**Kick-off: 450 mm quadcopter kit**

Hobby pilots who film from the air want a radio-controlled quadcopter, 450 mm between opposite motors, on tall landing gear. We sell the airframe with its drives and flight electronics. The buyer adds the battery and camera. Plan for 10,000 a year.

**Flight**
- Carry 250 g under the body. The camera and its mount fill 100 mm across, 120 mm fore and aft and 130 mm high, must stay off the ground, and must shift fore and aft for balance.
- Thrust at least 1.8 times the full flying weight.
- Ten minutes of hover without payload.
- Hold position and heading by satellite and compass. The pilot must be able to tell front from rear in the air.

**Battery (fixed)**
- 11.1 V, 2,200 mAh, 106 x 35 x 25 mm, 180 g, XT60 connector, changed in the field without tools.
- It gives 44 A steadily, so steady draw stays within 490 W.

**Size and mass**
- At most 1,250 g with battery, without payload.
- With the propellers off, it goes into a box 400 x 400 mm and 370 mm high.

**Use**
- Dry weather, sun, dust and cut grass, 0 to 40 °C.
- Survive a 3 g landing with battery and payload, including sliding to a stop.
- Some buyers will take the tall gear off. The aircraft must then still stand, with 10 mm of clearance under the body.
- A broken arm must be replaceable with hand tools and a soldering iron.

**Our shop**
We are a model-aircraft kit maker. Assembly is by hand at benches. Our moulds don't fill walls thinner than 0.8 mm.

---

**What the aircraft weighs and what hits it**

I budget 940 g without battery, so 1,120 g with it and 1,370 g with payload. A 3 g landing is 1.37 x 9.81 x 3 = 40 N, or 10 N at each of four contact points. Sliding with a friction of 1 drags each side of the gear back with about 20 N. In flight, the worst load on an arm is one motor at peak, about 9 N at 225 mm from the centre.

**Propeller and motor**

Neighbouring motors stand 318 mm apart. A 12 inch propeller would leave only 13 mm between tips. An 8 inch one needs about 25% more hover power than a 10 inch one, since ideal power goes with the inverse of diameter, and hover time has nothing to spare: even a 9.4 inch one would stay up only 9.7 minutes. I take 10 x 4.6 inch (254 mm), which leaves 64 mm between tips.

At 6,210 rpm I estimate 639 g of thrust for 0.11 N m. That is 72 W at the shaft against an ideal 45 W, which is believable for a small propeller. A 920 rpm/V winding gives 0.0104 N m/A, so it needs 10.6 A, and 15 A gives just over 0.15 N m. Direct drive therefore suffices, with no gears. At 0.15 N m the propeller turns at 7,250 rpm, for which the winding needs 7.9 V besides its losses. A full battery's 12.6 V could drive it past 15 A, so the speed controllers' top throttle is set on the bench to stop there.

The rotor runs in two 684 bearings. Thrust pulls on a clip and washer under the lower one, and 9 N is little for that bearing, whose static rating is about 200 N. Neighbours turn opposite ways. Each propeller is moulded round an aluminium nut with an M6 thread of the hand that drag tightens, so it goes on without tools.

**Arms that can be replaced**

A one-piece body would be stiff, but one broken corner would scrap it. Aluminium tube arms would each need a motor mount, a clamp and a foot. I choose four identical moulded arms between two plates. One tool makes all 40,000 a year, in white for the front and red for the rear.

Each arm is 30% glass-filled nylon, 24.5 mm wide at its waist and 9.3 mm deep, with 2.6 mm side walls and a truss of 1.7 mm ribs open to the propeller's wash. Where the truss leaves the root, the side walls alone see 9 x 149 / 75 = 18 MPa, which is low for this nylon: moist, it breaks at about 100 MPa. Posts 35.5 mm tall reach the lower plate, so the arm's moment becomes about 41 N in each plate. Six brass inserts are moulded into each arm, because these screws will be undone.

A foot under each motor ends 15 mm below the lower plate. The aircraft stands on these when the tall gear is off. One slide in the mould forms the foot's openings.

**Plates that carry current**

Both plates are 1.6 mm FR4, routed by a board shop, as is the 3 mm strip that lifts the battery over the screw heads. A separate distribution board would add mass and joints. Instead the lower plate carries plus on one face and minus on the other in heavy copper, with a pair of plated holes for each arm's supply.

**Gear that leaves room for a camera**

Four separate legs would each take a side load alone, and would need four sets of fixings. Two moulded nylon arches, 140 mm apart, each join two legs and their bridge. Two pegs locate an arch and two M3 bolts hold it, with nuts in moulded traps.

The slender leg is 4.5 x 8 mm. Under a sliding load its lever is 97 mm up to the knee, so it sees 10 x 97 / 48 = 20 MPa. The upright load, 17 mm to one side there, adds 10 x 17 / 27 = 6 MPa. The windowed shoulder above also twists, which a drop test must judge.

Carbon tubes of 8 mm, bonded into the arches, form the skids. Foam sleeves near their ends take the ground. With 10 N on a sleeve 61 mm beyond the arch, the tube sees 18 MPa. Two 6 mm carbon rails, 55 mm apart and 300 mm long, hang in rubber grommets, and the camera mount slides along them for balance. Their hangers end just over 162 mm above the floor.

**Speed controllers in the wash**

Inside the body the controllers would heat each other. I tie one under each arm, with its transistors facing down onto a 30 x 22 mm aluminium spreader. At 15 A, two transistors conduct, and lose 15² x 4.3 mΩ = 1 W. All four controllers are alike; two crossed motor wires reverse the clockwise rotors.

**Keeping shake and magnetism from the sensors**

The gyro and barometer ride on a steel block between soft foam pads: 12 g on 0.64 N/mm, or 37 Hz. At a hover speed near 69 Hz, about two fifths of the shake gets through. A 9.4 inch propeller, at 78 Hz, would let through about a third.

The battery leads leave the plate 10 mm apart. At 44 A they would disturb a compass on the top plate, 50 mm away, by about 35 µT, against an earth field near 50. On a 71 mm mast, 127 mm away, this falls to about 5 µT. The mast is a carbon rod, and a flat on its aluminium seat points the compass forward.

**How the pieces are made**

At this volume, moulds pay for the plastic pieces. Most walls that slide out of a tool have 0.6 to 1 degree of draft. The controller cover's ends and the arches' nut traps have 3 degrees, because the tool halves shut on each other there. The propeller's tail keeps 0.85 mm before its final bevel, because thinner would not fill. Motor bases, caps and shafts are turned. ASA covers the satellite receiver and the lamp, which sit in full sun; the controller case is ABS. Wound stators, magnets, bearings, carbon tubes, receiver, regulator and connectors are bought.

**Wiring**

Supply wires pass between each arm's posts. Signal leads go to the nearest corner of the flight controller, where keyed windows stop a plug going in upside down or a column off. The satellite cable is tied to the mast. The status lamp faces aft.

**Assembly and repair**

Motors and speed controllers go onto the arms first, then the arms onto the lower plate, where their supply is soldered. Arches, skids, rails and electronics follow, and each signal plug gets a dab of silicone. The top plate closes the frame with the mast's foot under four of its screws, and the battery's strip and tape are glued on top. The propellers and the battery plug go on last. Each motor's direction is checked with the propellers off. To change an arm, undo six screws and two solder joints, cut the cable ties, peel off the plug's silicone, unplug its signal lead, and move the motor and controller across.

**Check against the brief**

- 450 mm between motors: met.
- Payload room: met. A 130 mm camera hung at 162 mm clears the floor by over 30 mm, and the legs clear its 100 mm width. The mount's clips have 132 mm of rail between the grommets. To shift a 120 mm camera more than 30 mm aft, the receiver's hanging aerial must be tied aside.
- Thrust: 4 x 639 / 1,370 = 1.87, against 1.8. To be tested.
- Hover: 83 W at the shafts, at an assumed 75% efficiency, takes 111 W, and the electronics take 3 W. From 80% of the battery that is 2.2 x 11.1 x 0.8 x 60 / 114 = 10.3 minutes. That isn't shown yet, since the 75% is assumed. Full payload cuts it to about 7.7. A 9.4 inch propeller in the same proportions would take 118 W and just miss, at 9.7 minutes, though it would lift 1.99 times the weight. Hover time and thrust both exceed their limits by under 4%, on estimates, so both must be measured before release. If either falls short, the aircraft must lose weight.
- Steady draw: at the rated torque, 4 x 72 = 288 W at the shafts, at the same 75%, takes 384 W, and the electronics take 3 W. That is 387 W, or 35 A, against 490 W. Met at that torque by this estimate. Even if the battery had to give the windings' whole current, 42.6 A or 473 W, it would be met, with little to spare. Full throttle takes 4 x 114 / 0.75 + 3 = 611 W, and bursts can reach 60 A. Nothing limits their length yet: the flight controller needs a time limit, set from the battery's burst rating, which must be asked for.
- Mass: 1,120 g by budget, against 1,250 g. Met, to be confirmed on scales.
- Box: 358 x 358 x 328 mm, in 400 x 400 x 370 mm. Met.
- Landing: the skids pass at 18 MPa, against several hundred for wrapped carbon, and the slender legs at 20 + 6 = 26 MPa, against about 100 for the nylon; the rest of the arch is to be tested.
- Standing without gear: 12 mm under the lowest screw heads, against 10 mm. Met, but the lamp is tied to an arch and must be moved, and the receiver's hanging aerial and the loose battery plug must be tied up.
- Battery change: strap and plug, no tools. The fit is to be tested: the nearest screw heads leave 34.4 mm between them, so the 35 mm battery must lie above them. The heads on the mast's foot stand 4 mm high and the hook-and-loop tape is only 1.5 mm thick, so a stiff 3 mm strip lies under it and brings the battery to 3 + 1.5 = 4.5 mm.
- Arm replacement: met by the steps above, with hand tools and a soldering iron.
- Position, heading and orientation: provided for; holding accuracy to be tested.
- Environment: the motors are open to dust and cut grass, and the heat of windings and transistors at 40 °C is still to be worked out. ABS would fade on the exposed lamp, so its shell is ASA. To be tested.

Some weak spots stay open. Signal plugs hold by their contacts, without latches. One that shakes loose can stop a motor and drop the aircraft, so a dab of neutral-cure silicone holds each plug to its case; it peels off for an arm change, after which a fresh dab must go on. A shake test must show that it holds, or latched plugs must replace these. Bonded skids can't be changed singly. There is no fuse or switch, so pulling the battery plug is the only hard stop. That is usual on such aircraft: a fuse that blew in flight would drop it. The thick propeller tail costs an estimated 2% in torque.

design.py (build123d, millimetres) builds the pieces and their assembly, and ends with product, the parts list, where each made piece names the folder of its shop programs. Its other words: bodies: what moves as one, the first standing still; joins: how the copies of a body hold; joints: a tree, each at 0 in the pose drawn; cables: drawn only; order: each copy with the way it comes from, and how far; show: about six seconds of the product at work; carries: the load of its use; yearly: how many are made in a year; spec: the ratings, loads, sizes and flows of such a product; drives: what moves each axis; tools: tool points with their payload; balances: it walks, flies, swims or balances. Part 1 of 3:

FILE: design.py
"""A 450 mm quadcopter on tall skids. The red arms are aft (-y), the white ones forward (+y)."""

from math import copysign, cos, hypot, radians, sin, sqrt, tan

from build123d import *


DRAFT = 1
RIB_DRAFT = 0.6
SHUT_OFF = 3  # the draft of a face along which the two halves of a mould shut on each other
LEAD_IN = 0.4
BASED = (Align.CENTER, Align.CENTER, Align.MIN)
HUNG = (Align.CENTER, Align.CENTER, Align.MAX)

# Frame. Sizes of an arm run along x from the frame's centre, and down from the arm's top face.
REACH = 225
GEAR_H = 194.5
PLATE_T = 1.6
ROOT_H = 35.5
DECK_Z = GEAR_H + PLATE_T
ARM_Z = DECK_Z + ROOT_H
TOP_Z = ARM_Z + PLATE_T
INNER_SCREWS = [(35.5, 8), (35.5, -8)]
POST_SCREWS = [(55.5, 11.5), (55.5, -11.5)]
FRAME_HOLE = 2.7
INSERT_D, INSERT_L, INSERT_WAIST_D, INSERT_WAIST_L, INSERT_BOSS_D = 3.5, 5, 3, 1.4, 7

# Arm
ROOT_X, ROOT_W, ROOT_T, ROOT_R = 31, 24, 4.2, 5
POST_X0, POST_X1, POST_GAP, POST_R, POST_CORE = 51, 61, 15, 2.5, 2
ROOT_WINDOW_X, ROOT_WINDOW = 48, (17, 11.5, 2.5)
WAIST, SIDE_R, ARM_DEPTH, ARCH_R = 24.5, 560, 9.3, 15
SIDE_WALL, RIB, CELL_R, EDGE_R = 2.6, 1.7, 0.5, 1
TRUSS_X, BAY, BAYS = 70.5, 24.5, 5
PAD_D, PAD_T, PAD_DROP, PAD_BORE = 40, 4.5, 2, 8
PAD_RAMP, RAMP_R = (196, 209), 20
ARM_PARTING = -3.2
PAD_VENT = [(6.3, 0), (14.5, -7.5), (18.8, 0), (14.5, 7.5)]
PAD_POCKET = 2.5
MOTOR_SCREWS = [(8, 0), (0, 9.5), (-8, 0), (0, -9.5)]  # the 16 x 19 cross of a 2212 motor
MOTOR_CLOCK, M3_HOLE = 45, 3.2
FOOT_T = 4.6
FOOT = [(204, -5.5), (241.5, -5.5), (220.5, -52), (206.5, -52)]
FOOT_WINDOWS = [[(208.7, -7), (235.5, -7), (227.3, -25), (209.7, -29.5)], [(210.2, -35), (223.5, -31.8), (216.8, -47.5), (210.8, -47.5)]]
FOOT_EYE, FOOT_EYE_D = (227, -28.6), 2.2
WAIST_X = REACH - sqrt((SIDE_R + PAD_D / 2) ** 2 - (SIDE_R + WAIST / 2) ** 2)

# Plates
TOP_CORNER, TOP_CORNER_W, TOP_WAIST = 60.5, 32, 47.5
TOP_SLOTS = [(22, 28, 8), (37, 28, 5)]  # distance from the centre, length, width
TOP_WINDOW, TOP_BORE = (17, 8), 20
DECK_HALF, DECK_SIDE, TAB_W, TAB_Y, TAB_CHAMFER = 55, 36.5, 55, 90, 5
TAB_SLOT_Y, TAB_SLOT = 73.5, (22, 3.4)
TAB_WINDOW_Y, TAB_WINDOW = 53, (30, 10, 3)
DECK_SLOT_PITCH, DECK_SLOT = 8, (28, 3)
DECK_PORT_X, DECK_PORT = 54, (10, 8, 1.5)
DECK_OVAL_X, DECK_OVAL = 43, (26, 11)
FEED_PAD_X, FEED_PAD_Y = 40, 6
BATTERY_PADS = [(-42, 5), (-42, -5)]
REGULATOR_PADS = [(-3, 40), (3, 40)]
BATTERY_HOLE, FEED_HOLE, REGULATOR_HOLE = 2.8, 1.8, 1  # plated; a wire's end is hooked through
PEG_D, PEG_H, PEG_HOLE = 2.8, 1.4, 3  # pegs locate the arches and the flight controller
ARCH_PEG_X, CASE_PEGS = 23.6, [(4, 19), (4, -19)]  # off centre, so that the controller fits only one way round

# Landing gear. Sizes of an arch lie in x and z, from the floor under the frame's centre.
ARCH_Y, ARCH_T = 70, 8
BOW_CENTRE, BOW_R, BOW_W = (-28, 30), 159.5, 4.5
SHOULDER_X, KNEE, KNEE_RUNOUT, STRUT_W, ARCH_EDGE_R = 54, (102.5, 143), 108, 3.2, 0.5
WINDOW_X, WINDOW_END_X = 56, 92
# Pockets in the forward face core out the haunch, the shoulder, the knee and the heel
ARCH_POCKETS = [
    [(35.5, 180.4), (38.5, 177.2), (43.5, 175), (43.5, 180.4)], [(46.5, 192), (46.5, 173.8), (53.5, 170), (53.5, 190.5), (52.3, 192)],
    [(92, 138.7), (110.6, 113.5), (112.3, 114.3), (100.9, 142.2), (98.6, 144.6)], [(130.6, 18.4), (135.2, 17), (134.4, 24), (132.8, 24)]]
POCKET_DEPTH = 5.2
TRACK, SKID_Z, EYE_D, EYE_L, EYE_GAP, EYE_FLARE = 262, 11, 13.5, 12, 5, 26
BAR_T, BRIDGE_WINDOW_X, BRIDGE_WINDOW_Z, BRIDGE_BOTTOM, HAUNCH_X = 4, 44, 182.5, 178, 37
GEAR_BOLT_X = 18
TRAP_W, TRAP_H, TRAP_FLATS = 9, 1.6, 5.7  # takes an ISO 10511 M3 nut
RAIL_GAUGE, RAIL_Z, HANGER_D, HANGER_BORE, HANGER_T = 55, 169.5, 13.5, 9, 4
HANGER_GAP, HANGER_DROOP = 6.5, 20  # its mouth, and how far that points under the level
SKID_D, SKID_L, RAIL_D, RAIL_L, TUBE_WALL = 8, 320, 6, 300, 1
GLUE_GAP, RUBBER_GRIP = 0.1, 0.03  # round a bonded carbon tube, mm; a tube in rubber, share of its diameter
FOAM_D, FOAM_L, FOAM_Y, FOAM_GROOVE, FOAM_DISH_D, FOAM_DISH = 22, 38, 112, 1.6, 18.5, 1.2
FOAM_BORE = 7
CAP_D, CAP_L, CAP_END = 9.8, 11, 2
GROMMET_D, GROMMET_LIP = 12, 1.8

# Motor. Heights are from the face that stands on the arm.
MOTOR_D, MOTOR_H = 27.8, 25
BASE_FLOOR, BASE_H, BASE_WALL = 3.5, 5, 1.2
NOTCH_W, NOTCH_H, NOTCH_X, NOTCH_R = 6, 2.6, 7.5, 2.1
BASE_VENT_L = 5
TUBE_D, TUBE_STEP_D, TUBE_BORE = 11, 12, 8
BEARING_BORE, BEARING_D, BEARING_W = 4, 9, 4  # 684
BEARING_GRIP, BEARING_PLAY = 0.01, 0.03  # the upper bearing is pressed into its seat, and the lower one bonded
STATOR_D, STACK_Z, STACK_H, TEETH, TOOTH_W, YOKE_D, SHOE_T, SLOT_MOUTH = 22, 7, 12, 12, 1.9, 13.4, 0.8, 1.6
COIL_X0, COIL_X1, COIL_END = 6.9, 9.7, 1.5
STACK_TOP = STACK_Z + STACK_H
POLES, MAGNET_W, AIR_GAP = 14, 4.2, 0.3
COMB_H, COMB_SLOT = 1.5, 4.3  # teeth on the bell cap that space the magnets
RING_BORE, RING_H, RING_GAP, BOND = 25.7, 15, 0.5, 0.04
RING_TOP = BASE_H + RING_GAP + RING_H
BELL_RIM, BELL_CROWN_D, BELL_CEILING, BELL_BORE = 1.5, 24, 21.5, 23.4
VENTS, VENT_D, VENT_PCD, TROUGH_LIFT = 6, 6, 17, 0.5
SEAT_D, SEAT_GRIP, COLLAR_D, COLLAR_T, LAND_D = 6.5, 0.02, 8.5, 1.5, 5.4
STUD_D, STUD_PITCH, STUD_L, RELIEF_D, RELIEF_L = 6, 1, 11, 4.6, 2  # M6
WASHER_D, WASHER_T, CLIP_T, GROOVE_D, GROOVE_W, SHAFT_TAIL = 5.8, 0.5, 0.6, 3.2, 0.7, 2.4  # DIN 6799 3.2
END_FLOAT = 0.1
WASHER_Z = -END_FLOAT - WASHER_T
GROOVE_Z = WASHER_Z + (GROOVE_W - CLIP_T) / 2
MOTOR_Z = ARM_Z - PAD_DROP

# Propeller, 10 x 4.6 inch. Rows: radius, chord, leading edge's y and z, blade angle, thickness.
BLADE = [
    (5.3, 9.6, 4.3, 11.2, 30, 4.9), (12.8, 16.5, 6.9, 12.4, 31, 3.4), (22.3, 26.6, 10.1, 13.8, 28, 2.8), (32.9, 31.9, 12.2, 14.5, 24.5, 2.4), (44.6, 31.4, 12.1, 14, 21, 2.2),
    (56.3, 28.2, 10.9, 13.4, 17.8, 2.1), (68, 24.4, 9.6, 12.8, 15, 1.9), (79.7, 21, 8.4, 12.3, 12.9, 1.7), (91.4, 18.1, 7.2, 12, 11.3, 1.6), (102, 15.6, 6.2, 11.7, 10.2, 1.5),
    (111.6, 13.3, 5.1, 11.5, 9.4, 1.3), (119, 10.9, 3.9, 11.3, 8.8, 1.2), (124.3, 7.8, 2.2, 10.9, 8.5, 1.1), (127, 3.7, 0, 10.6, 8.3, 1)]
# The aerofoil: share of the chord from the nose, and share of the thickness there.
AEROFOIL = [(0, 0), (0.015, 0.34), (0.06, 0.64), (0.15, 0.89), (0.3, 1), (0.5, 0.88), (0.75, 0.52), (1, 0)]
CAMBER = 0.04
BLADE_WALL, BLADE_BEVEL, BLADE_EDGE = 0.85, 1, 0.4  # the tail keeps a wall that fills, and is bevelled to its trailing edge
HUB_D, HUB_H, HUB_TOP_D, HUB_ROUND = 14.5, 15, 12.6, 6
NUT_D, NUT_DOME_D, NUT_DOME_H, NUT_CHAMFER = 9, 12.4, 3.7, 0.3
NUT_THREAD, NUT_DRILL = 14, 15.5  # full thread to 11, behind the tap's lead
HUB_LIFT = 0.6  # the nut's turned sleeve seats on the bell; the hub and its gate scar stand clear

# Speed controller, under the arm. Its own origin is the middle of the board's underside.
ESC_X, SLEEVE, SLEEVE_X, SLEEVE_WALL, SLEEVE_GRIP = 131, (60, 25, 8.8), 124, 0.4, 0.02
ESC_BOARD, SPREADER, SPREADER_X, SPREADER_R, SPREADER_T, GAP_PAD_T = (45, 24.2), (30, 22), 6, 1.5, 1.5, 0.5
FET, FET_Y, PHASE_XS = (5.1, 6.1, 1), 5.2, (2.5, 14.5, 8.5)  # PowerPAK SO-8, a pair on either side of each motor wire's hole
ESC_Z = -ARM_DEPTH - SLEEVE[2] + SLEEVE_WALL + SPREADER_T + GAP_PAD_T + FET[2]
ESC_PAD_X, ESC_FEED_Y, ESC_SIGNAL_YS, ESC_PHASE_Y = -19.5, 9, (5.6, 3.8), 7.8
ESC_WIRE_HOLE, LEG_HOLE = 2, 0.8  # plated
CAN_D, CAN_L, CAN_X, CAN_LEGS, CAN_LEG_D = 8, 12, -24.5, 3.5, 0.6
BULLET_D, BULLET_L, BULLET_X, BULLET_PITCH = 4.6, 22, 134, 5.2
BULLET_Z = -ARM_DEPTH - SLEEVE[2] - BULLET_D / 2
TIE_W, TIE_T, TIE_HEAD = 2.5, 1, (4.7, 4.6, 3.6)

# Flight controller. Its own origin is the middle of the tray's underside.
FOAM_TAPE, TAPE_T = (20, 28, 2), 1
CASE, CASE_R, CASE_WALL, TRAY_H = (31.5, 45.5, 21.5), 3, 1.5, 6.3
COVER_EDGE_R, CASE_INSIDE_R = 1.8, CASE_WALL / 2
FC_BOARD, FC_BOARD_Z = (27, 41), TRAY_H - PLATE_T
CASE_SCREWS, BOSS_D, CASE_SCREW_SEAT = [(0.9, 12), (0.9, -12)], 4.6, 2.6
PIN, PITCH, ROWS, PIN_L, PIN_SETBACK, PIN_TAIL, PIN_HOLE = 0.64, 2.54, 3, 6, 1.5, 3, 1  # 2.54 mm angled pin header
PIN_Z = ROWS * PITCH / 2 + 0.1
PLUG_L, PLUG_KEY, PLUG_PLAY, CONTACT = 14, 1, 0.2, 0.62  # a rib on top keys a plug; a contact grips its pin
# Both ends have the same four ports, by their x and their columns of pins. Each motor has the corner port nearest to it
HEADER_Y, MOTOR_PORT_X, SUPPLY_PORT_X, WIDE_PORT_X = 16.5, 10.7, 5.7, -5
PORTS = [(MOTOR_PORT_X, 1), (SUPPLY_PORT_X, 1), (WIDE_PORT_X, 2), (-MOTOR_PORT_X, 1)]
# The sensors ride on a steel block between four pads of soft foam, 0.02 MPa: 12 g on 0.64 N/mm, which is 37 Hz.
SENSOR_BLOCK, DAMPER, DAMPER_R, DAMPER_X = (24, 10, 6), (4, 8, 4), 1, 9
SENSOR_BOARD_W, SMALL_BOARD_T = 12, 1  # the block is narrower than its board, to swing clear of the headers' bare legs
CASE_CEILING = CASE[2] - CASE_WALL
DAMPER_FITTED = (CASE_CEILING - TRAY_H - SENSOR_BLOCK[2] - SMALL_BOARD_T) / 2  # the cover squeezes all four pads to this height
SENSOR_Z = TRAY_H + DAMPER_FITTED + SENSOR_BLOCK[2]
SENSOR_LAND_Y, SENSOR_LEAD_Y, SENSOR_LEAD_PITCH, SENSOR_LEAD_HOLE = 4.4, 7.4, 1.4, 0.5
FC_Z = DECK_Z + TAPE_T
PLUG_Z = FC_Z + TRAY_H + PIN_Z
RECEIVER, RECEIVER_Y, RECEIVER_PORT = (23, 35, 10.5), -69.5, (8, 4.8)
REGULATOR, REGULATOR_Y = (21, 30, 7.7), 74

# Status lamp. Its own z points aft.
LAMP, LAMP_T, LAMP_R, LAMP_WALL, LAMP_AT = 25, 7, 2.8, 1.2, (-45.5, 184)
LAMP_BOARD, LAMP_BOARD_Z, LAMP_LEDGE = 20, 1.8, 0.6
LAMP_INSIDE_R = LAMP_WALL / 2  # round the tray's floor; the edge behind it has one wall more
LAMP_LID, LAMP_PANE, LAMP_PLAY, LAMP_CABLE_X, LAMP_CABLE_Z, LAMP_TIE_X = 22.6, 5, 0.3, 1, 4.3, -40
BOOT_D, BOOT_L, LEAD_D = 5.4, 5, 3

# GPS mast and puck
MAST_X, MAST_D, MAST_L = 43, 4, 71
MAST_BORE = MAST_D + GLUE_GAP
MAST_FOOT_T, MAST_EAR, MAST_FOOT_D = 1.5, 7.4, 13
SOCKET_D, SOCKET_H, SOCKET_FLANGE, SOCKET_DEPTH = 6.2, 12, (9, 2), 6
MAST_SEAT_D, MAST_SEAT_T, MAST_SEAT_H, PUCK_TAPE_D = 19, 1.2, 9, 15
SEAT_FLAT_Y, PILOT_WALL, PILOT_H, PILOT_PLAY = 8, 1.1, 2, 0.1  # a flat on the seat points the compass forward
PUCK_D, DISH_H, DISH_BULGE, DOME_H, PUCK_WALL = 46, 6, 6.6, 6.5, 1.3
PUCK_LIP, PUCK_CABLE_X = (42.2, 40.2, 0.8), 15.5
GPS_BOARD_D, GPS_BOARD_Z, GPS_POST_PCD, GPS_POST_D, GPS_PIN_D = 36, 5, 30, 3, 1.6
GATE_POST_Y, GATE_POST_D, GATE_POST_H = 19, 1.1, 3  # the dome is gated here, over the gap between the board and the dish's lip
GPS_POST_ANGLES = (50, 180, 290)  # uneven, so that the board fits one way only
PATCH, PATCH_PIN, PATCH_PIN_D, PATCH_PIN_L = (18, 18, 4), (0, -2.5), 0.8, 2.2
GPS_LEAD_X, GPS_LEAD_PITCH = 14.5, 1.8
MAST_TIE_Z = 262
MAST_Z = TOP_Z + MAST_FOOT_T + SOCKET_H - SOCKET_DEPTH
MAST_SEAT_Z = MAST_Z + MAST_L - SOCKET_DEPTH
PUCK_Z = MAST_SEAT_Z + MAST_SEAT_H + TAPE_T

# Battery strap, hook tape and plug
HOOK_TAPE, HOOK_TAPE_T = (24, 93, 1), 1.5
BATTERY_STRIP_T = 3  # with the tape, it lifts the battery over the screw heads on the mast's foot
STRAP_W, STRAP_T, BUCKLE_WIRE = 20, 1.8, 1.6
BUCKLE_BARS = [(16.5, 30), (24, 26.5)]
STRAP_RUN = [(14.8, 30.5), (5, 32), (-3, 30.5), (-11, 25), (-17.3, 16), (-19.4, 8), (-19, -0.8), (-16, -7), (-5, -12.3), (6, -10.5), (16, -6.5), (19.2, -0.8), (21.6, 8), (22.3, 16), (23.7, 24.7)]
XT60, XT60_PITCH, XT60_AT, XT60_DROOP = (16, 15.5, 8), 7.2, (-137.5, 0, 162), 20


def polygon(points, plane=Plane.XY, corner=0):
    with BuildSketch(plane) as outline:
        with BuildLine():
            Polyline(*points, close=True)
        make_face()
        if corner:
            fillet(outline.vertices(), corner)
    return outline.sketch


def slab(length, width, corner, z=0, at=(0, 0)):
    with BuildSketch(Plane.XY.offset(z)) as outline:
        with Locations(at):
            RectangleRounded(length, width, corner)
    return outline.sketch


def disc(d, at=(0, 0), plane=Plane.XY):
    with BuildSketch(plane) as outline:
        with Locations(at):
            Circle(d / 2)
    return outline.sketch


def turned(point, angle):
    c, s = cos(radians(angle)), sin(radians(angle))
    return point[0] * c - point[1] * s, point[0] * s + point[1] * c


def ring_section(bore, d, z0, z1):
    return polygon([(bore / 2, z0), (d / 2, z0), (d / 2, z1), (bore / 2, z1)], Plane.XZ)


# ---------------------------------------------------------------- arm


def half_width(x):
    return WAIST / 2 + SIDE_R - sqrt(SIDE_R**2 - (x - WAIST_X) ** 2)


def arm_plan():
    blend = WAIST_X + (REACH - WAIST_X) * SIDE_R / (SIDE_R + PAD_D / 2)
    with BuildSketch() as plan:
        with BuildLine():
            for side in (1, -1):
                edge = [(x, side * half_width(x)) for x in (POST_X0 + 3, WAIST_X, blend)]
                Polyline((ROOT_X, 0), (ROOT_X, side * ROOT_W / 2), (POST_X0 - 3, side * (ROOT_W / 2 + 2.5)), edge[0])
                ThreePointArc(*edge)
            ThreePointArc((blend, half_width(blend)), (REACH + PAD_D / 2, 0), (blend, -half_width(blend)))
        make_face()
        fillet([v for v in plan.vertices() if v.X < POST_X0 + 4 and abs(v.Y) > 1], ROOT_R)
    return plan.sketch


def arm_side():
    lean, sole, tip = ROOT_H * tan(radians(DRAFT)), -PAD_DROP - PAD_T, REACH + PAD_D
    under = [(0, -ROOT_T), (POST_X0, -ROOT_T), (POST_X0 + lean, -ROOT_H), (POST_X1 - lean / 2, -ROOT_H), (POST_X1 + lean / 2, -ARM_DEPTH), (PAD_RAMP[0], -ARM_DEPTH), (PAD_RAMP[1] + 3, sole), (tip, sole)]
    with BuildSketch(Plane.XZ) as side:
        Polygon(*under, (tip, -PAD_DROP), (PAD_RAMP[1], -PAD_DROP), (PAD_RAMP[0], 0), (0, 0), align=None)
        for corner, radius in ((under[1], POST_R), (under[4], ARCH_R)):
            fillet(side.vertices().sort_by_distance((*corner, 0))[0], radius)
        fillet([v for v in side.vertices() if PAD_RAMP[0] <= v.X < REACH], RAMP_R)
    return side.sketch


def truss_cells():
    """The three-cornered rooms between spine, cross ribs, diagonals and side walls."""
    wall = lambda x: (x, half_width(x) - SIDE_WALL + RIB / 2)
    nodes = [TRUSS_X + BAY * (k + 0.5) for k in range(BAYS)]
    last = REACH - PAD_D / 2 + 2
    cells = [[(TRUSS_X, 0), (nodes[0], 0), wall(TRUSS_X)]]
    for x in nodes:
        before, after = x - BAY / 2, x + BAY / 2 if x < nodes[-1] else last
        cells += [[(x, 0), wall(x), wall(before)], [(x, 0), wall(after), wall(x)]]
        cells += [[(x, 0), (x + BAY if x < nodes[-1] else last - 3, 0), wall(after)]]
    grown, cores = ROOT_H * tan(radians(RIB_DRAFT)), []
    for cell in cells:
        sides = [hypot(cell[k - 1][0] - cell[k - 2][0], cell[k - 1][1] - cell[k - 2][1]) for k in range(3)]
        centre = [sum(s * p[i] for s, p in zip(sides, cell)) / sum(sides) for i in (0, 1)]
        inradius = sqrt((sum(sides) / 2 - sides[0]) * (sum(sides) / 2 - sides[1]) * (sum(sides) / 2 - sides[2]) / (sum(sides) / 2))
        shrink = 1 - (RIB / 2 - grown) / inradius
        for side in (1, -1):
            corners = [(centre[0] + (x - centre[0]) * shrink, side * (centre[1] + (y - centre[1]) * shrink)) for x, y in cell]
            with BuildPart() as core:
                extrude(polygon(corners[::side], Plane.XY.offset(-ROOT_H)), amount=ROOT_H + 1, taper=RIB_DRAFT)
                fillet(core.edges().filter_by(lambda e: e.length > ROOT_H), CELL_R)
            cores.append(core.part)
    return cores


def foot_windows():
    """The foot's openings on its +y side, from where a slide forms them."""
    plane = Plane.XZ.offset(-FOOT_T / 2 - 0.5)
    return [polygon(window, plane, 2) for window in FOOT_WINDOWS] + [disc(FOOT_EYE_D, FOOT_EYE, plane)]


INSERT_SEATS = [*[Pos(at) for at in INNER_SCREWS + POST_SCREWS], *[Pos(*at, -ROOT_H) * Rot(180, 0, 0) for at in POST_SCREWS]]


def insert_section(bore):
    """An insert hangs from z = 0. The melt locks in its knurl and its waist."""
    r, waist, band = INSERT_D / 2, INSERT_WAIST_D / 2, (INSERT_L - INSERT_WAIST_L) / 2
    return polygon([(bore / 2, -INSERT_L), (r, -INSERT_L), (r, band - INSERT_L), (waist, band - INSERT_L), (waist, -band), (r, -band), (r, 0), (bore / 2, 0)], Plane.XZ)


def make_arm():
    sole, parting = -PAD_DROP - PAD_T, Plane.XY.offset(ARM_PARTING)
    with BuildPart() as insert_room:
        revolve(insert_section(0))
    with BuildPart() as arm:
        extrude(parting * arm_plan(), amount=ROOT_H, taper=DRAFT)
        mirror(about=parting)
        extrude(arm_side(), amount=PAD_D, both=True, mode=Mode.INTERSECT)
        # the pad's two rims are rounded, and each round runs on along the arm
        for rim in (-PAD_DROP, sole):
            fillet(arm.edges().sort_by_distance((REACH + PAD_D / 2, 0, rim))[0], EDGE_R)
        extrude(disc(PAD_D - 2 * SIDE_WALL, (REACH, 0), Plane.XY.offset(-PAD_DROP)), amount=PAD_DROP + 1, mode=Mode.SUBTRACT)
        # the wire way between the posts, and the hollow behind them
        under = Plane.XY.offset(-ROOT_H)
        hollow = [(x, half_width(x) - SIDE_WALL) for x in (POST_X1 - 0.5, TRUSS_X - RIB / 2 + 0.5)]
        way = [(x, POST_GAP / 2 + 0.4) for x in (ROOT_X - 2, POST_X1 + 4)]
        for side in (way, hollow):
            extrude(polygon([(x, -y) for x, y in side] + side[::-1], under, 1.5), amount=ROOT_H - ROOT_T, taper=DRAFT, mode=Mode.SUBTRACT)
        extrude(slab(*ROOT_WINDOW, -ROOT_T, (ROOT_WINDOW_X, 0)), amount=ROOT_T, taper=DRAFT, mode=Mode.SUBTRACT)
        add(truss_cells(), mode=Mode.SUBTRACT)
        # foot
        with BuildPart(mode=Mode.ADD) as blade:
            with BuildSketch(Plane.XZ) as foot:
                Polygon(*FOOT[::-1], align=None)
                fillet(foot.vertices().group_by(Axis.Y)[0], 3)
            extrude(amount=FOOT_T, both=True)
            thinner = (FOOT[0][1] - FOOT[2][1]) * tan(radians(RIB_DRAFT))
            section = [(-FOOT_T / 2, FOOT[0][1]), (-FOOT_T / 2 + thinner, FOOT[2][1]), (FOOT_T / 2 - thinner, FOOT[2][1]), (FOOT_T / 2, FOOT[0][1])]
            extrude(polygon(section, Plane.YZ), amount=2 * REACH, both=True, mode=Mode.INTERSECT)
            fillet([edge for edge in blade.edges() if abs(edge.center().Y) > 1 and edge.center().Z < FOOT[0][1] - 1], EDGE_R)
        for window in foot_windows():
            extrude(window, amount=FOOT_T + 1, dir=(0, -1, 0), taper=DRAFT, mode=Mode.SUBTRACT)
        # motor pad: two vents across the arm, two pockets along it
        for angle in (0, 90, 180, 270):
            vent = polygon([(REACH + x, y) for x, y in (turned(p, angle) for p in PAD_VENT)], Plane.XY.offset(-PAD_DROP + 1), 3)
            extrude(vent, amount=1 + (PAD_T + 0.2 if angle % 180 else PAD_POCKET), dir=(0, 0, -1), taper=DRAFT, mode=Mode.SUBTRACT)
        extrude(disc(PAD_BORE, (REACH, 0)), amount=-sole + 1, dir=(0, 0, -1), taper=DRAFT, mode=Mode.SUBTRACT)
        with Locations(*[(REACH + x, y, sole) for x, y in (turned(p, MOTOR_CLOCK) for p in MOTOR_SCREWS)]):
            Cylinder(M3_HOLE / 2, PAD_T, align=BASED, mode=Mode.SUBTRACT)
        # the six inserts are moulded in; the pins that they stand on core the posts
        for at in INNER_SCREWS:
            extrude(disc(INSERT_BOSS_D, at, Plane.XY.offset(-ROOT_T)), amount=INSERT_L - ROOT_T, dir=(0, 0, -1), taper=DRAFT)
        with Locations(*INSERT_SEATS):
            add(insert_room.part, mode=Mode.SUBTRACT)
        with Locations(*[seat * Pos(0, 0, -INSERT_L) for seat in INSERT_SEATS[len(INNER_SCREWS):]]):
            core = ROOT_H / 2 - INSERT_L
            Cone(POST_CORE / 2 - core * tan(radians(RIB_DRAFT)), POST_CORE / 2, core, align=HUNG, mode=Mode.SUBTRACT)
    return arm.part


# ---------------------------------------------------------------- plates

ARM_ANGLES = (45, 135, 225, 315)


def top_plate_outline():
    with BuildSketch() as plate:
        with BuildLine():
            for angle in ARM_ANGLES:
                left, right = turned((TOP_CORNER, TOP_CORNER_W / 2), angle), turned((TOP_CORNER, -TOP_CORNER_W / 2), angle)
                Line(right, left)
                ThreePointArc(left, turned((TOP_WAIST, 0), angle + 45), turned(right, 90))
        make_face()
        fillet(plate.vertices(), 2)
        Circle(TOP_BORE / 2, mode=Mode.SUBTRACT)
        for distance, length, width in TOP_SLOTS:
            with PolarLocations(distance, 4):
                SlotOverall(length, width, rotation=90, mode=Mode.SUBTRACT)
        with PolarLocations(ROOT_WINDOW_X, 4, ARM_ANGLES[0]):
            SlotOverall(*TOP_WINDOW, mode=Mode.SUBTRACT)
    return plate.sketch


def make_top_plate():
    with BuildPart() as plate:
        extrude(top_plate_outline(), amount=PLATE_T)
        with Locations(*[turned(p, angle) for angle in ARM_ANGLES for p in INNER_SCREWS + POST_SCREWS]):
            Hole(FRAME_HOLE / 2)
    return plate.part


def lower_plate_outline():
    quarter = [(DECK_HALF, DECK_SIDE), (TAB_W / 2, DECK_HALF + DECK_SIDE - TAB_W / 2), (TAB_W / 2, TAB_Y - TAB_CHAMFER), (TAB_W / 2 - TAB_CHAMFER, TAB_Y)]
    half = quarter + [(-x, y) for x, y in quarter[::-1]]
    with BuildSketch() as plate:
        Polygon(*half, *[(-x, -y) for x, y in half], align=None)
        fillet(plate.vertices(), 3)
        with GridLocations(2 * GEAR_BOLT_X, 2 * TAB_SLOT_Y, 2, 2):
            SlotOverall(*TAB_SLOT, rotation=90, mode=Mode.SUBTRACT)
        with GridLocations(0, 2 * TAB_WINDOW_Y, 1, 2):
            RectangleRounded(*TAB_WINDOW, mode=Mode.SUBTRACT)
        with GridLocations(DECK_SLOT_PITCH, 0, 3, 1):
            SlotOverall(*DECK_SLOT, rotation=90, mode=Mode.SUBTRACT)
        with PolarLocations(DECK_PORT_X, 4, ARM_ANGLES[0]):
            RectangleRounded(*DECK_PORT, mode=Mode.SUBTRACT)
        with Locations((DECK_OVAL_X, 0)):
            SlotOverall(*DECK_OVAL, rotation=90, mode=Mode.SUBTRACT)
    return plate.sketch


FEED_PADS = [turned((FEED_PAD_X, side * FEED_PAD_Y), angle) for angle in ARM_ANGLES for side in (-1, 1)]


def make_lower_plate():
    with BuildPart() as plate:
        extrude(lower_plate_outline(), amount=PLATE_T)
        with Locations(*[turned(p, angle) for angle in ARM_ANGLES for p in POST_SCREWS]):
            Hole(FRAME_HOLE / 2)
        with GridLocations(2 * ARCH_PEG_X, 2 * ARCH_Y, 2, 2):
            Hole(PEG_HOLE / 2)
        for pads, d in ((CASE_PEGS, PEG_HOLE), (BATTERY_PADS, BATTERY_HOLE), (FEED_PADS, FEED_HOLE), (REGULATOR_PADS, REGULATOR_HOLE)):
            with Locations(*pads):
                Hole(d / 2)
    return plate.part


# ---------------------------------------------------------------- landing gear


def bow(radius, x=None, z=None):
    """The point of the leg's bow at that x or z."""
    if z is None:
        return x, BOW_CENTRE[1] + sqrt(radius**2 - (x - BOW_CENTRE[0]) ** 2)
    return BOW_CENTRE[0] + sqrt(radius**2 - (z - BOW_CENTRE[1]) ** 2), z


def arch_outline():
    outer, haunch = BOW_R + BOW_W, (HAUNCH_X - 3, BRIDGE_BOTTOM)
    in_eye = lambda angle: (TRACK / 2 + (EYE_D / 2 - 0.2) * cos(radians(angle)), SKID_Z + (EYE_D / 2 - 0.2) * sin(radians(angle)))
    blends = [(KNEE, 15), (bow(outer, z=KNEE_RUNOUT), 60), (bow(outer, z=EYE_FLARE), 30), (bow(BOW_R, z=EYE_FLARE), 12), (in_eye(135), 2), (in_eye(10), 3), ((SHOULDER_X, GEAR_H), 3), (haunch, 3), (bow(BOW_R, x=HAUNCH_X), 8)]
    with BuildSketch(Plane.XZ) as arch:
        with BuildLine():
            Polyline(bow(outer, z=KNEE_RUNOUT), KNEE, (SHOULDER_X, GEAR_H), (0, GEAR_H), (0, BRIDGE_BOTTOM), haunch, bow(BOW_R, x=HAUNCH_X))
            ThreePointArc(bow(BOW_R, x=HAUNCH_X), bow(BOW_R, z=KNEE_RUNOUT), bow(BOW_R, z=EYE_FLARE))
            RadiusArc(bow(BOW_R, z=EYE_FLARE), in_eye(135), 16)
            ThreePointArc(in_eye(135), in_eye(270), in_eye(10))
            Line(in_eye(10), bow(outer, z=EYE_FLARE))
            RadiusArc(bow(outer, z=EYE_FLARE), bow(outer, z=KNEE_RUNOUT), -outer)
        make_face()
        for corner, radius in blends:
            fillet(arch.vertices().sort_by_distance((*corner, 0))[0], radius)
        mirror(about=Plane.YZ)
    return arch.sketch


def arch_windows():
    """The slot in each leg's shoulder, and the one in the bridge."""
    slope = (KNEE[1] - GEAR_H) / (KNEE[0] - SHOULDER_X)
    under_strut = lambda x: (x, GEAR_H - STRUT_W * hypot(1, slope) + slope * (x - SHOULDER_X))
    outer = BOW_R + BOW_W
    with BuildSketch(Plane.XZ) as windows:
        with BuildLine():
            Polyline(bow(outer, x=WINDOW_X), under_strut(WINDOW_X), under_strut(WINDOW_END_X + 3))
            RadiusArc(under_strut(WINDOW_END_X + 3), bow(outer, x=WINDOW_END_X - 1), 3.4)
            RadiusArc(bow(outer, x=WINDOW_END_X - 1), bow(outer, x=WINDOW_X), -outer)
        make_face()
        fillet(windows.vertices(), 1.5)
        mirror(about=Plane.YZ)
        with Locations((0, BRIDGE_WINDOW_Z)):
            RectangleRounded(2 * BRIDGE_WINDOW_X, GEAR_H - BAR_T - BRIDGE_WINDOW_Z, 3, align=(Align.CENTER, Align.MIN))
    return windows.sketch


def both_ways(outline, thickness, angle=DRAFT):
    """A solid on both sides of the parting plane XZ, with its draft."""
    with BuildPart() as solid:
        extrude(outline, amount=thickness / 2)
        draft(solid.faces().filter_by(Axis.Y, reverse=True), Plane.XZ, angle)
        mirror(about=Plane.XZ)
    return solid.part


def gear_holes():
    """The bolt holes at the bridge's top, from where a slide forms them."""
    with BuildSketch(Plane.XY.offset(GEAR_H)) as holes:
        with GridLocations(2 * GEAR_BOLT_X, 0, 2, 1):
            Circle((M3_HOLE + 0.1) / 2)
    return holes.sketch


def nut_traps():
    """Under the bridge's top bar. A nut slides in from aft until its corner stops under the bolt."""
    with BuildSketch(Plane.XY.offset(GEAR_H - BAR_T)) as traps:
        with GridLocations(2 * GEAR_BOLT_X, 0, 2, 1):
            RegularPolygon(TRAP_FLATS / 2, 6, major_radius=False, rotation=90)
            Rectangle(TRAP_FLATS, ARCH_T, align=(Align.CENTER, Align.MAX))
    return traps.sketch


def trap_cheeks(side):
    """The pad in which a trap lies. The mould shuts along its underside."""
    with BuildSketch(Plane.XZ) as cheeks:
        with Locations((side * GEAR_BOLT_X, GEAR_H - BAR_T)):
            Rectangle(TRAP_W, 2 * TRAP_H)
    return both_ways(cheeks.sketch, ARCH_T, SHUT_OFF)


def peg(length):
    with BuildPart() as pin:
        Cylinder(PEG_D / 2, length, align=BASED)
        chamfer(pin.edges().sort_by(Axis.Z)[-1], 0.3)
    return pin.part


def make_arch():
    """Two legs and their bridge, moulded in one."""
    with BuildPart() as arch:
        add(both_ways(arch_outline() - arch_windows(), ARCH_T, RIB_DRAFT))
        fillet([edge for edge in arch.edges() if abs(edge.center().Y) > ARCH_T / 2 - 0.01], ARCH_EDGE_R)
        for side in (1, -1):
            # the hanger of a rail and the eye of a skid, both open inboard
            x, eye = side * RAIL_GAUGE / 2, (side * TRACK / 2, SKID_Z)
            with BuildSketch(Plane.XZ):
                Polygon((x - 5, RAIL_Z + 3), (x + 5, RAIL_Z + 3), (x + 5 + 3 + 3 * side, BRIDGE_BOTTOM + 1), (x - 5 - 3 + 3 * side, BRIDGE_BOTTOM + 1), align=None)
                with Locations((x, RAIL_Z)):
                    Circle(HANGER_D / 2)
                    Circle(HANGER_BORE / 2, mode=Mode.SUBTRACT)
                    Rectangle(HANGER_D, HANGER_GAP, rotation=90 + (90 + HANGER_DROOP) * side, align=(Align.MIN, Align.CENTER), mode=Mode.SUBTRACT)
            extrude(amount=HANGER_T / 2, both=True)
            add(both_ways(disc(EYE_D, eye, Plane.XZ), EYE_L))
            bore, end = (SKID_D + GLUE_GAP) / 2, EYE_L / 2
            with BuildPart(Plane.XZ.shift_origin((eye[0], 0, SKID_Z)), mode=Mode.SUBTRACT):
                Cylinder(bore, EYE_L)
                with Locations((0, 0, end - LEAD_IN), Pos(0, 0, LEAD_IN - end) * Rot(180, 0, 0)):
                    Cone(bore, bore + LEAD_IN, LEAD_IN, align=BASED)
            with BuildSketch(Plane.XZ, mode=Mode.PRIVATE) as mouth:
                with Locations(eye):
                    Rectangle(EYE_D, EYE_GAP, rotation=90 + 90 * side, align=(Align.MIN, Align.CENTER))
            add(both_ways(mouth.sketch, EYE_L + 1, -DRAFT), mode=Mode.SUBTRACT)
            for pocket in ARCH_POCKETS:
                extrude(polygon([(side * u, z) for u, z in pocket], Plane.XZ.offset(-ARCH_T / 2), 0.6), amount=POCKET_DEPTH, dir=(0, -1, 0), taper=DRAFT, mode=Mode.SUBTRACT)
            add(trap_cheeks(side))
            with Locations((side * ARCH_PEG_X, 0, GEAR_H - 1)):
                add(peg(PEG_H + 1))
        extrude(nut_traps(), amount=-TRAP_H, mode=Mode.SUBTRACT)
        extrude(gear_holes(), amount=-BAR_T, mode=Mode.SUBTRACT)
    return arch.part


def tube(d, length):
    with BuildPart() as piece:
        revolve(ring_section(d - 2 * TUBE_WALL, d, -length / 2, length / 2))
        chamfer(piece.edges().filter_by(GeomType.CIRCLE).group_by(SortBy.RADIUS)[-1], LEAD_IN)
    return piece.part


def make_skid():
    return tube(SKID_D, SKID_L)


def make_rail():
    return tube(RAIL_D, RAIL_L)


def make_foam_sleeve():
    """Firm closed-cell EVA of 0.6 MPa. Stretched over the skid, it takes 12 N or more to slide."""
    bore = FOAM_BORE / 2
    with BuildPart() as sleeve:
        with BuildSketch(Plane.XZ) as section:
            Polygon((bore, FOAM_DISH), (FOAM_DISH_D / 2, 0), (FOAM_D / 2, 0), (FOAM_D / 2, FOAM_L), (FOAM_DISH_D / 2, FOAM_L), (bore, FOAM_L - FOAM_DISH), align=None)
            fillet(section.vertices().group_by(Axis.X)[-1], 1.5)
            with Locations((FOAM_D / 2, FOAM_L / 3), (FOAM_D / 2, 2 * FOAM_L / 3)):
                SlotOverall(2 * FOAM_GROOVE, FOAM_GROOVE, mode=Mode.SUBTRACT)
        revolve()
    return sleeve.part


def end_cap(tube_d):
    """Its origin is where the tube's end bottoms."""
    with BuildPart() as cap:
        with Locations((0, 0, CAP_END)):
            Cylinder(CAP_D / 2, CAP_L, align=HUNG)
        fillet(cap.edges().group_by(Axis.Z)[-1], 3)
        Cylinder(tube_d * (1 - RUBBER_GRIP) / 2, CAP_L, align=HUNG, mode=Mode.SUBTRACT)
        chamfer(cap.edges().group_by(Axis.Z)[0].sort_by(SortBy.RADIUS)[0], LEAD_IN)
    return cap.part


def make_skid_cap():
    return end_cap(SKID_D)


def make_rail_cap():
    return end_cap(RAIL_D)


def make_grommet():
    with BuildPart() as grommet:
        with Locations((0, 0, (HANGER_T + GROMMET_LIP) / 2), (0, 0, -(HANGER_T + GROMMET_LIP) / 2)):
            Cylinder(GROMMET_D / 2, GROMMET_LIP)
        fillet(grommet.edges().filter_by(GeomType.CIRCLE), 0.6)
        Cylinder(HANGER_BORE / 2, HANGER_T)
        Hole(RAIL_D * (1 - RUBBER_GRIP) / 2)
        chamfer(grommet.edges(Select.LAST).filter_by(GeomType.CIRCLE), LEAD_IN)
    return grommet.part


# ---------------------------------------------------------------- motor


def base_profile():
    """Radius and height, round the section."""
    r, seat, slip, bore = MOTOR_D / 2, (BEARING_D - BEARING_GRIP) / 2, (BEARING_D + BEARING_PLAY) / 2, TUBE_BORE / 2
    outside = [(slip + 0.3, 0), (r - 0.4, 0), (r, 0.4), (r, BASE_H), (r - BASE_WALL, BASE_H), (r - BASE_WALL, BASE_FLOOR), (TUBE_STEP_D / 2, BASE_FLOOR), (TUBE_STEP_D / 2, STACK_Z)]
    tube_top = [((TUBE_D - BOND) / 2, STACK_Z), ((TUBE_D - BOND) / 2, STACK_TOP - 0.3), (TUBE_D / 2 - 0.3, STACK_TOP), (seat + 0.3, STACK_TOP), (seat, STACK_TOP - 0.3)]
    return outside + tube_top + [(seat, STACK_TOP - BEARING_W), (bore, STACK_TOP - BEARING_W), (bore, BEARING_W), (slip, BEARING_W), (slip, 0.3)]


def make_motor_base():
    with BuildPart() as base:
        revolve(polygon(base_profile(), Plane.XZ))
        with BuildSketch():
            with PolarLocations(NOTCH_X, 4, MOTOR_CLOCK):
                RectangleRounded(MOTOR_D / 2, NOTCH_W, NOTCH_R, align=(Align.MIN, Align.CENTER))
        extrude(amount=NOTCH_H, mode=Mode.SUBTRACT)
        with BuildSketch():
            with PolarLocations(NOTCH_X, 4, MOTOR_CLOCK):
                RectangleRounded(BASE_VENT_L, NOTCH_W, NOTCH_R, align=(Align.MIN, Align.CENTER))
        extrude(amount=BASE_FLOOR, mode=Mode.SUBTRACT)
        with Locations(*MOTOR_SCREWS):
            Cylinder(3 / 2, BASE_FLOOR, align=BASED, mode=Mode.SUBTRACT)  # tapped M3
    return base.part


def make_stator_core():
    with BuildPart() as core:
        with BuildSketch(Plane.XY.offset(STACK_Z)):
            Circle(STATOR_D / 2)
            Circle(STATOR_D / 2 - SHOE_T, mode=Mode.SUBTRACT)
            with PolarLocations(STATOR_D / 2, TEETH, 180 / TEETH):
                Rectangle(4 * SHOE_T, SLOT_MOUTH, mode=Mode.SUBTRACT)
            with PolarLocations(0, TEETH):
                Rectangle((STATOR_D - SHOE_T) / 2, TOOTH_W, align=(Align.MIN, Align.CENTER))
            Circle(YOKE_D / 2)
            Circle(TUBE_D / 2, mode=Mode.SUBTRACT)
        extrude(amount=STACK_H)
    return core.part


def make_stator_winding():
    """Twelve coils, the ring of wire that links them, and the varnished phase ends."""
    with BuildPart() as coil:
        for x in (COIL_X0, COIL_X1):
            with BuildSketch(Plane.YZ.offset(x)):
                with Locations((0, STACK_Z + STACK_H / 2)):
                    RectangleRounded(2 * x * tan(radians(180 / TEETH)) - 0.3, STACK_H + 2 * COIL_END, 1.4)
        loft()
        with Locations((0, 0, STACK_Z)):
            Box(STATOR_D, TOOTH_W, STACK_H, align=BASED, mode=Mode.SUBTRACT)
    with BuildPart() as winding:
        with PolarLocations(0, TEETH):
            add(coil.part)
        revolve(ring_section(TUBE_STEP_D + 0.6, 2 * COIL_X0 + 4, STACK_Z - COIL_END - 0.6, STACK_Z - COIL_END + 0.4))
        with PolarLocations(NOTCH_X + BASE_VENT_L / 2 - 0.6, 1, 180 - MOTOR_CLOCK):
            with Locations((0, 0, 0.4)):
                Box(1.8, NOTCH_W - 1.4, STACK_Z - COIL_END - 0.6, align=BASED)
    return winding.part


def bell_profile():
    r, spigot, seat, end = MOTOR_D / 2, (RING_BORE - BOND) / 2, SEAT_D / 2, STACK_TOP - COMB_H
    return [(seat, BELL_CEILING + 0.3), (seat + 0.3, BELL_CEILING), (BELL_BORE / 2, BELL_CEILING), (BELL_BORE / 2, end), (spigot - 0.3, end), (spigot, end + 0.3), (spigot, RING_TOP), (r, RING_TOP), (r, RING_TOP + BELL_RIM), (BELL_CROWN_D / 2, MOTOR_H), (seat, MOTOR_H)]


def make_bell_cap():
    with BuildPart() as cap:
        revolve(polygon(bell_profile(), Plane.XZ))
        with PolarLocations(VENT_PCD / 2, VENTS):
            Hole(VENT_D / 2)
            # each vent runs out through the rim as a trough, which leaves six spokes
            with Locations(Pos(0, 0, MOTOR_H + TROUGH_LIFT) * Rot(0, 90, 0)):
                Cylinder(VENT_D / 2, VENT_D, align=BASED, mode=Mode.SUBTRACT)
        with BuildSketch(Plane.XY.offset(STACK_TOP)):
            with PolarLocations(RING_BORE / 2, POLES):
                Rectangle(COMB_SLOT, COMB_SLOT)
        extrude(amount=-COMB_H, mode=Mode.SUBTRACT)
    return cap.part


def make_flux_ring():
    with BuildPart() as ring:
        revolve(ring_section(RING_BORE, MOTOR_D, RING_TOP - RING_H, RING_TOP))
    return ring.part


def make_magnet():
    with BuildPart() as magnet:
        revolve(ring_section(STATOR_D + 2 * AIR_GAP, RING_BORE - BOND, STACK_Z, STACK_TOP))
        Box(MOTOR_D, MAGNET_W, MOTOR_H, align=(Align.MIN, Align.CENTER, Align.MIN), mode=Mode.INTERSECT)
    return magnet.part


def shaft_profile():
    """Radius and height from the tail to the stud's tip."""
    journal, seat, stud, top = BEARING_BORE / 2, (SEAT_D + SEAT_GRIP) / 2, STUD_D / 2, MOTOR_H + STUD_L
    collar = BELL_CEILING - COLLAR_T
    tail = [(journal - 0.3, -SHAFT_TAIL), (journal, 0.3 - SHAFT_TAIL), (journal, GROOVE_Z - GROOVE_W), (GROOVE_D / 2, GROOVE_Z - GROOVE_W), (GROOVE_D / 2, GROOVE_Z), (journal, GROOVE_Z)]
    middle = [(journal, STACK_TOP), (LAND_D / 2, STACK_TOP), (LAND_D / 2, collar), (COLLAR_D / 2, collar), (COLLAR_D / 2, BELL_CEILING), (seat, BELL_CEILING), (seat, MOTOR_H - 0.5), (seat - 0.3, MOTOR_H - 0.2)]
    return tail + middle + [(RELIEF_D / 2, MOTOR_H - 0.2), (RELIEF_D / 2, MOTOR_H - 0.2 + RELIEF_L), (stud, MOTOR_H - 0.2 + RELIEF_L), (stud, top - 0.7), (stud - 0.7, top)]


def make_shaft():
    with BuildPart() as shaft:
        revolve(polygon([(0, -SHAFT_TAIL), *shaft_profile(), (0, MOTOR_H + STUD_L)], Plane.XZ))
    return shaft.part


def plain_ring(bore, d, width):
    with BuildPart() as ring:
        revolve(ring_section(bore, d, 0, width))
    return ring.part


def make_bearing_inner():
    return plain_ring(BEARING_BORE, 5.6, BEARING_W)


def make_bearing_outer():
    with BuildPart() as ring:
        revolve(ring_section(6, BEARING_D, 0, BEARING_W))
        chamfer(ring.edges().filter_by(GeomType.CIRCLE).group_by(SortBy.RADIUS)[-1], 0.15)
    return ring.part


def make_thrust_washer():
    return plain_ring(BEARING_BORE + 0.1, WASHER_D, WASHER_T)


def make_e_clip():
    with BuildPart() as clip:
        with BuildSketch():
            Circle(7 / 2)
            Circle(GROOVE_D / 2, mode=Mode.SUBTRACT)
            Rectangle(7, 2.7, align=(Align.MIN, Align.CENTER), mode=Mode.SUBTRACT)
        extrude(amount=CLIP_T)
    return clip.part


# ---------------------------------------------------------------- propeller


def camber_point(row, hand, s):
    """The point at that share of the chord from the nose. hand: 1 turns anticlockwise."""
    r, chord, y, z, angle, _ = row
    return Vector(r, hand * (y - s * chord * cos(radians(angle))), z - s * chord * sin(radians(angle)) + 4 * CAMBER * chord * s * (1 - s))


def blade_section(row, hand):
    """One curve over the back, round the nose and along the face; then the bevel to the trailing edge."""
    bevel = max(1 - BLADE_BEVEL / row[1], 0.75)
    half = lambda s, full: Vector(0, 0, (full * row[-1] + (1 - full) * s * BLADE_WALL) / 2)
    back, face = ([camber_point(row, hand, s * bevel) + half(s, full) * side for s, full in AEROFOIL] for side in (1, -1))
    along = [sqrt(s) for s, _ in AEROFOIL]
    skin = Edge.make_spline(back[::-1] + face[1:], parameters=[-u for u in along[::-1]] + along[1:])
    tail = [face[-1], *[camber_point(row, hand, 1) + Vector(0, 0, side * BLADE_EDGE / 2) for side in (-1, 1)], back[-1]]
    return Face(Wire([skin, *[Edge.make_line(a, b) for a, b in zip(tail, tail[1:])]]))

def propeller(hand):
    """It is balanced on its thread, by scraping the heavy blade's face."""
    sections = [blade_section(row, hand) for row in BLADE]
    with BuildPart() as blade:
        loft(sections)
    with BuildPart() as prop:
        with BuildSketch(Plane.XZ):
            with BuildLine():
                Polyline((HUB_TOP_D / 2, HUB_H), (0, HUB_H), (0, HUB_LIFT), (HUB_D / 2 - 0.15, HUB_LIFT), (HUB_D / 2, HUB_H - HUB_ROUND))
                TangentArc((HUB_D / 2, HUB_H - HUB_ROUND), (HUB_TOP_D / 2, HUB_H), tangent=(0, 1))
            make_face()
        revolve()
        with PolarLocations(0, 2):
            add(blade.part)
        Cylinder(NUT_D / 2, HUB_H, align=BASED, mode=Mode.SUBTRACT)  # moulded round the nut's sleeve
    return prop.part


def make_propeller_ccw():
    return propeller(1)


def make_propeller_cw():
    return propeller(-1)


def make_dome_nut():
    """The propeller's hub is moulded over its knurled sleeve; tapped M6."""
    core = (STUD_D - STUD_PITCH) / 2
    with BuildPart() as nut:
        with BuildSketch(Plane.XZ):
            with BuildLine():
                Polyline((0, HUB_H + NUT_DOME_H), (0, NUT_DRILL + core * tan(radians(31))), (core, NUT_DRILL), (core, NUT_THREAD), (STUD_D / 2, NUT_THREAD), (STUD_D / 2, NUT_CHAMFER), (STUD_D / 2 + NUT_CHAMFER, 0), (NUT_D / 2 - NUT_CHAMFER, 0), (NUT_D / 2, NUT_CHAMFER), (NUT_D / 2, HUB_H), (NUT_DOME_D / 2, HUB_H), (NUT_DOME_D / 2, HUB_H + 0.5))
                TangentArc((0, HUB_H + NUT_DOME_H), (NUT_DOME_D / 2, HUB_H + 0.5), tangent=(1, 0))
            make_face()
        revolve()
    return nut.part


# ---------------------------------------------------------------- speed controller


ESC_WIRE_HOLES = [(ESC_PAD_X, -ESC_FEED_Y), (ESC_PAD_X, ESC_FEED_Y), *[(x, 0) for x in PHASE_XS]]
ESC_LEG_HOLES = [(ESC_PAD_X, y) for y in (-CAN_LEGS / 2, CAN_LEGS / 2, *ESC_SIGNAL_YS)]


def make_esc_board():
    with BuildPart() as board:
        extrude(slab(*ESC_BOARD, 1), amount=PLATE_T)
        for holes, d in ((ESC_WIRE_HOLES, ESC_WIRE_HOLE), (ESC_LEG_HOLES, LEG_HOLE)):
            with Locations(*holes):
                Hole(d / 2)
    return board.part


def make_fet():
    with BuildPart() as fet:
        Box(*FET, align=HUNG)
    return fet.part


def make_gap_pad():
    with BuildPart() as pad:
        extrude(slab(*SPREADER, SPREADER_R), amount=GAP_PAD_T)
    return pad.part


def make_spreader():
    with BuildPart() as plate:
        extrude(slab(*SPREADER, SPREADER_R), amount=SPREADER_T)
    return plate.part


def make_shrink_sleeve():
    length, width, height = SLEEVE
    with BuildPart() as sleeve:
        with BuildSketch(Plane.YZ):
            RectangleRounded(width, height, 1.6, align=(Align.CENTER, Align.MIN))
            offset(amount=-SLEEVE_WALL - SLEEVE_GRIP, mode=Mode.SUBTRACT)
        extrude(amount=length / 2, both=True)
    return sleeve.part


def make_capacitor():
    """It lies off the board's end, gripped by the sleeve. Its legs are bent over the board and through it."""
    axis, over = -ARM_DEPTH - SLEEVE[2] / 2 - ESC_Z, PLATE_T + CAN_LEG_D
    with BuildPart() as can:
        extrude(disc(CAN_D, (0, axis), Plane.YZ.offset(CAN_X)), amount=-CAN_L)
        fillet(can.edges().filter_by(GeomType.CIRCLE), 0.6)
        for y in (CAN_LEGS / 2, -CAN_LEGS / 2):
            with BuildLine(Plane.XZ.offset(y)) as leg:
                FilletPolyline((CAN_X, axis), (CAN_X + 0.5, axis), (CAN_X + 1.7, over), (ESC_PAD_X, over), (ESC_PAD_X, -0.8), radius=0.6)
            sweep(disc(CAN_LEG_D, (-y, axis), Plane.YZ.offset(CAN_X)), leg.line)
    return can.part


def make_bullet():
    with BuildPart() as bullet:
        Cylinder(BULLET_D / 2, BULLET_L, rotation=(0, 90, 0))
        chamfer(bullet.edges().filter_by(GeomType.CIRCLE), 0.8)
    return bullet.part


def cable_tie(inside, head):
    """A strap drawn tight round that outline in YZ, with its head at that place."""
    with BuildPart() as tie:
        with BuildSketch(Plane.YZ):
            offset(inside, amount=TIE_T)
            add(inside, mode=Mode.SUBTRACT)
        extrude(amount=TIE_W / 2, both=True)
        with BuildPart(mode=Mode.ADD) as lock:
            with Locations((0, *head)):
                Box(*TIE_HEAD)
            fillet(lock.edges(), 0.6)
    return tie.part


def make_arm_tie():
    side, belly, low = SLEEVE[1] / 2, -ARM_DEPTH - SLEEVE[2] + 0.6, BULLET_Z - BULLET_D / 2
    inside = polygon([(side, 0), (-side, 0), (-side, belly), (-BULLET_PITCH - 1, low), (BULLET_PITCH + 1, low), (side, belly)])
    return cable_tie(inside, (side + TIE_HEAD[1] / 2, -0.4))


def make_lamp_tie():
    back, front, top, low = ARCH_T / 2, -ARCH_T / 2 - LAMP_T, LAMP_AT[1] + LAMP / 2, LAMP_AT[1] - LAMP / 2
    inside = polygon([(back, GEAR_H), (-back, top), (front, top), (front, low), (-back, low), (back, bow(BOW_R, x=TIE_W / 2 - LAMP_TIE_X)[1])])
    return cable_tie(inside, (front + 2, low - TIE_HEAD[2] / 2))


def make_mast_tie():
    with BuildSketch() as inside:
        with Locations(((LEAD_D + 0.2) / 2, 0)):
            SlotOverall(MAST_D + LEAD_D + 0.2, MAST_D)
    return cable_tie(inside.sketch, (0.5, MAST_D / 2 + TIE_HEAD[2] / 2))


# ---------------------------------------------------------------- flight controller, receiver and regulator


def make_controller_tray():
    width, length, _ = CASE
    with BuildPart() as tray:
        extrude(slab(width, length, CASE_R, TRAY_H), amount=TRAY_H, dir=(0, 0, -1), taper=DRAFT)
        fillet(tray.edges().group_by(Axis.Z)[0], 0.8)
        extrude(slab(width - 2 * CASE_WALL, length - 2 * CASE_WALL, CASE_R - CASE_WALL, TRAY_H), amount=TRAY_H - CASE_WALL, dir=(0, 0, -1), taper=DRAFT, mode=Mode.SUBTRACT)
        fillet(tray.edges(Select.LAST).group_by(Axis.Z)[0], CASE_INSIDE_R)
        with Locations(*[(x, y, CASE_WALL) for x, y in CASE_SCREWS]):
            Cone(3.4, 3.3, FC_BOARD_Z - CASE_WALL, align=BASED)
        with BuildSketch(Plane.XY.offset(CASE_WALL)):
            with GridLocations(0, 2 * HEADER_Y, 1, 2):
                Rectangle(FC_BOARD[0] - 4, 1.1)  # ribs under the headers
        extrude(amount=FC_BOARD_Z - CASE_WALL, taper=DRAFT)
        with Locations(*[Pos(at) * Rot(180, 0, 0) for at in CASE_PEGS]):
            add(peg(TAPE_T + PEG_H))
        with Locations(*CASE_SCREWS):
            Cone(2.35, 2.3, CASE_SCREW_SEAT, align=BASED, mode=Mode.SUBTRACT)
            Cylinder(1.2, TRAY_H, align=BASED, mode=Mode.SUBTRACT)
    return tray.part


def plug_outline(columns, play=0):
    """Across a plug, about its middle pin."""
    side, top, key = columns * PITCH / 2 - 0.05 + play, ROWS * PITCH / 2 - 0.05 + play, PLUG_KEY / 2 + play
    return [(-side, -top), (side, -top), (side, top), (key, top), (key, top + PLUG_KEY), (-key, top + PLUG_KEY), (-key, top), (-side, top)]


def plug_windows():
    """One for each plug, with a notch for its key: no plug goes on upside down or a column off."""
    lean = tan(radians(RIB_DRAFT))
    with BuildSketch(Plane.XZ) as windows:
        for x, columns in PORTS:
            outline = plug_outline(columns, PLUG_PLAY)
            lintel = max(z for _, z in outline)
            Polygon(*[(x + u + copysign((lintel - z) * lean, u), TRAY_H + PIN_Z + z - 0.1 * (z < 0)) for u, z in outline], align=None)
    return windows.sketch


def cover_form(inset, edge_r):
    """The solid that lies so far inside the cover's skin. Its ends lean more than its sides: the mould shuts on them, across the windows."""
    width, length, height = CASE
    rim = Plane.XY.offset(TRAY_H)
    with BuildPart(rim) as form:
        Box(width - 2 * inset, length - 2 * inset, height - inset - TRAY_H, align=BASED)
        draft(form.faces().filter_by(Axis.X), rim, DRAFT)
        draft(form.faces().filter_by(Axis.Y), rim, SHUT_OFF)
        fillet(form.edges().group_by(Axis.Z)[1], CASE_R - inset)
        fillet(form.edges().group_by(Axis.Z)[-1], edge_r)
    return form.part


def make_controller_cover():
    with BuildPart() as cover:
        add(cover_form(0, COVER_EDGE_R))
        add(cover_form(CASE_WALL, CASE_INSIDE_R), mode=Mode.SUBTRACT)
        extrude(plug_windows(), amount=CASE[1], both=True, mode=Mode.SUBTRACT)
        with Locations(*[(x, y, TRAY_H) for x, y in CASE_SCREWS]):
            Cone(BOSS_D / 2, BOSS_D / 2 + 0.15, CASE_CEILING - TRAY_H, align=BASED)
            Cone(0.95, 0.8, CASE_CEILING - TRAY_H - 0.4, align=BASED, mode=Mode.SUBTRACT)  # pilot for a 2.2 thread-forming screw
    return cover.part


def header_legs(columns):
    """Where an angled header's legs come down behind its body: column by column, from the lower pin to the upper."""
    return [((column - (columns - 1) / 2) * PITCH, -PITCH - PIN_SETBACK - row * PITCH) for column in range(columns) for row in range(ROWS)]


HEADER_HOLES = [(x + u, end * (HEADER_Y + v)) for end in (1, -1) for x, columns in PORTS for u, v in header_legs(columns)]
SENSOR_LEAD_HOLES = [(CASE_SCREWS[0][0] + (k - 1.5) * SENSOR_LEAD_PITCH, SENSOR_LEAD_Y) for k in range(4)]


def make_controller_board():
    with BuildPart() as board:
        extrude(slab(*FC_BOARD, 1.5), amount=PLATE_T)
        for holes, d in ((CASE_SCREWS, 2.4), (HEADER_HOLES, PIN_HOLE), (SENSOR_LEAD_HOLES, SENSOR_LEAD_HOLE)):
            with Locations(*holes):
                Hole(d / 2)
    return board.part


def make_sensor_board():
    with BuildPart() as board:
        extrude(slab(SENSOR_BLOCK[0], SENSOR_BOARD_W, 1), amount=SMALL_BOARD_T)
    return board.part
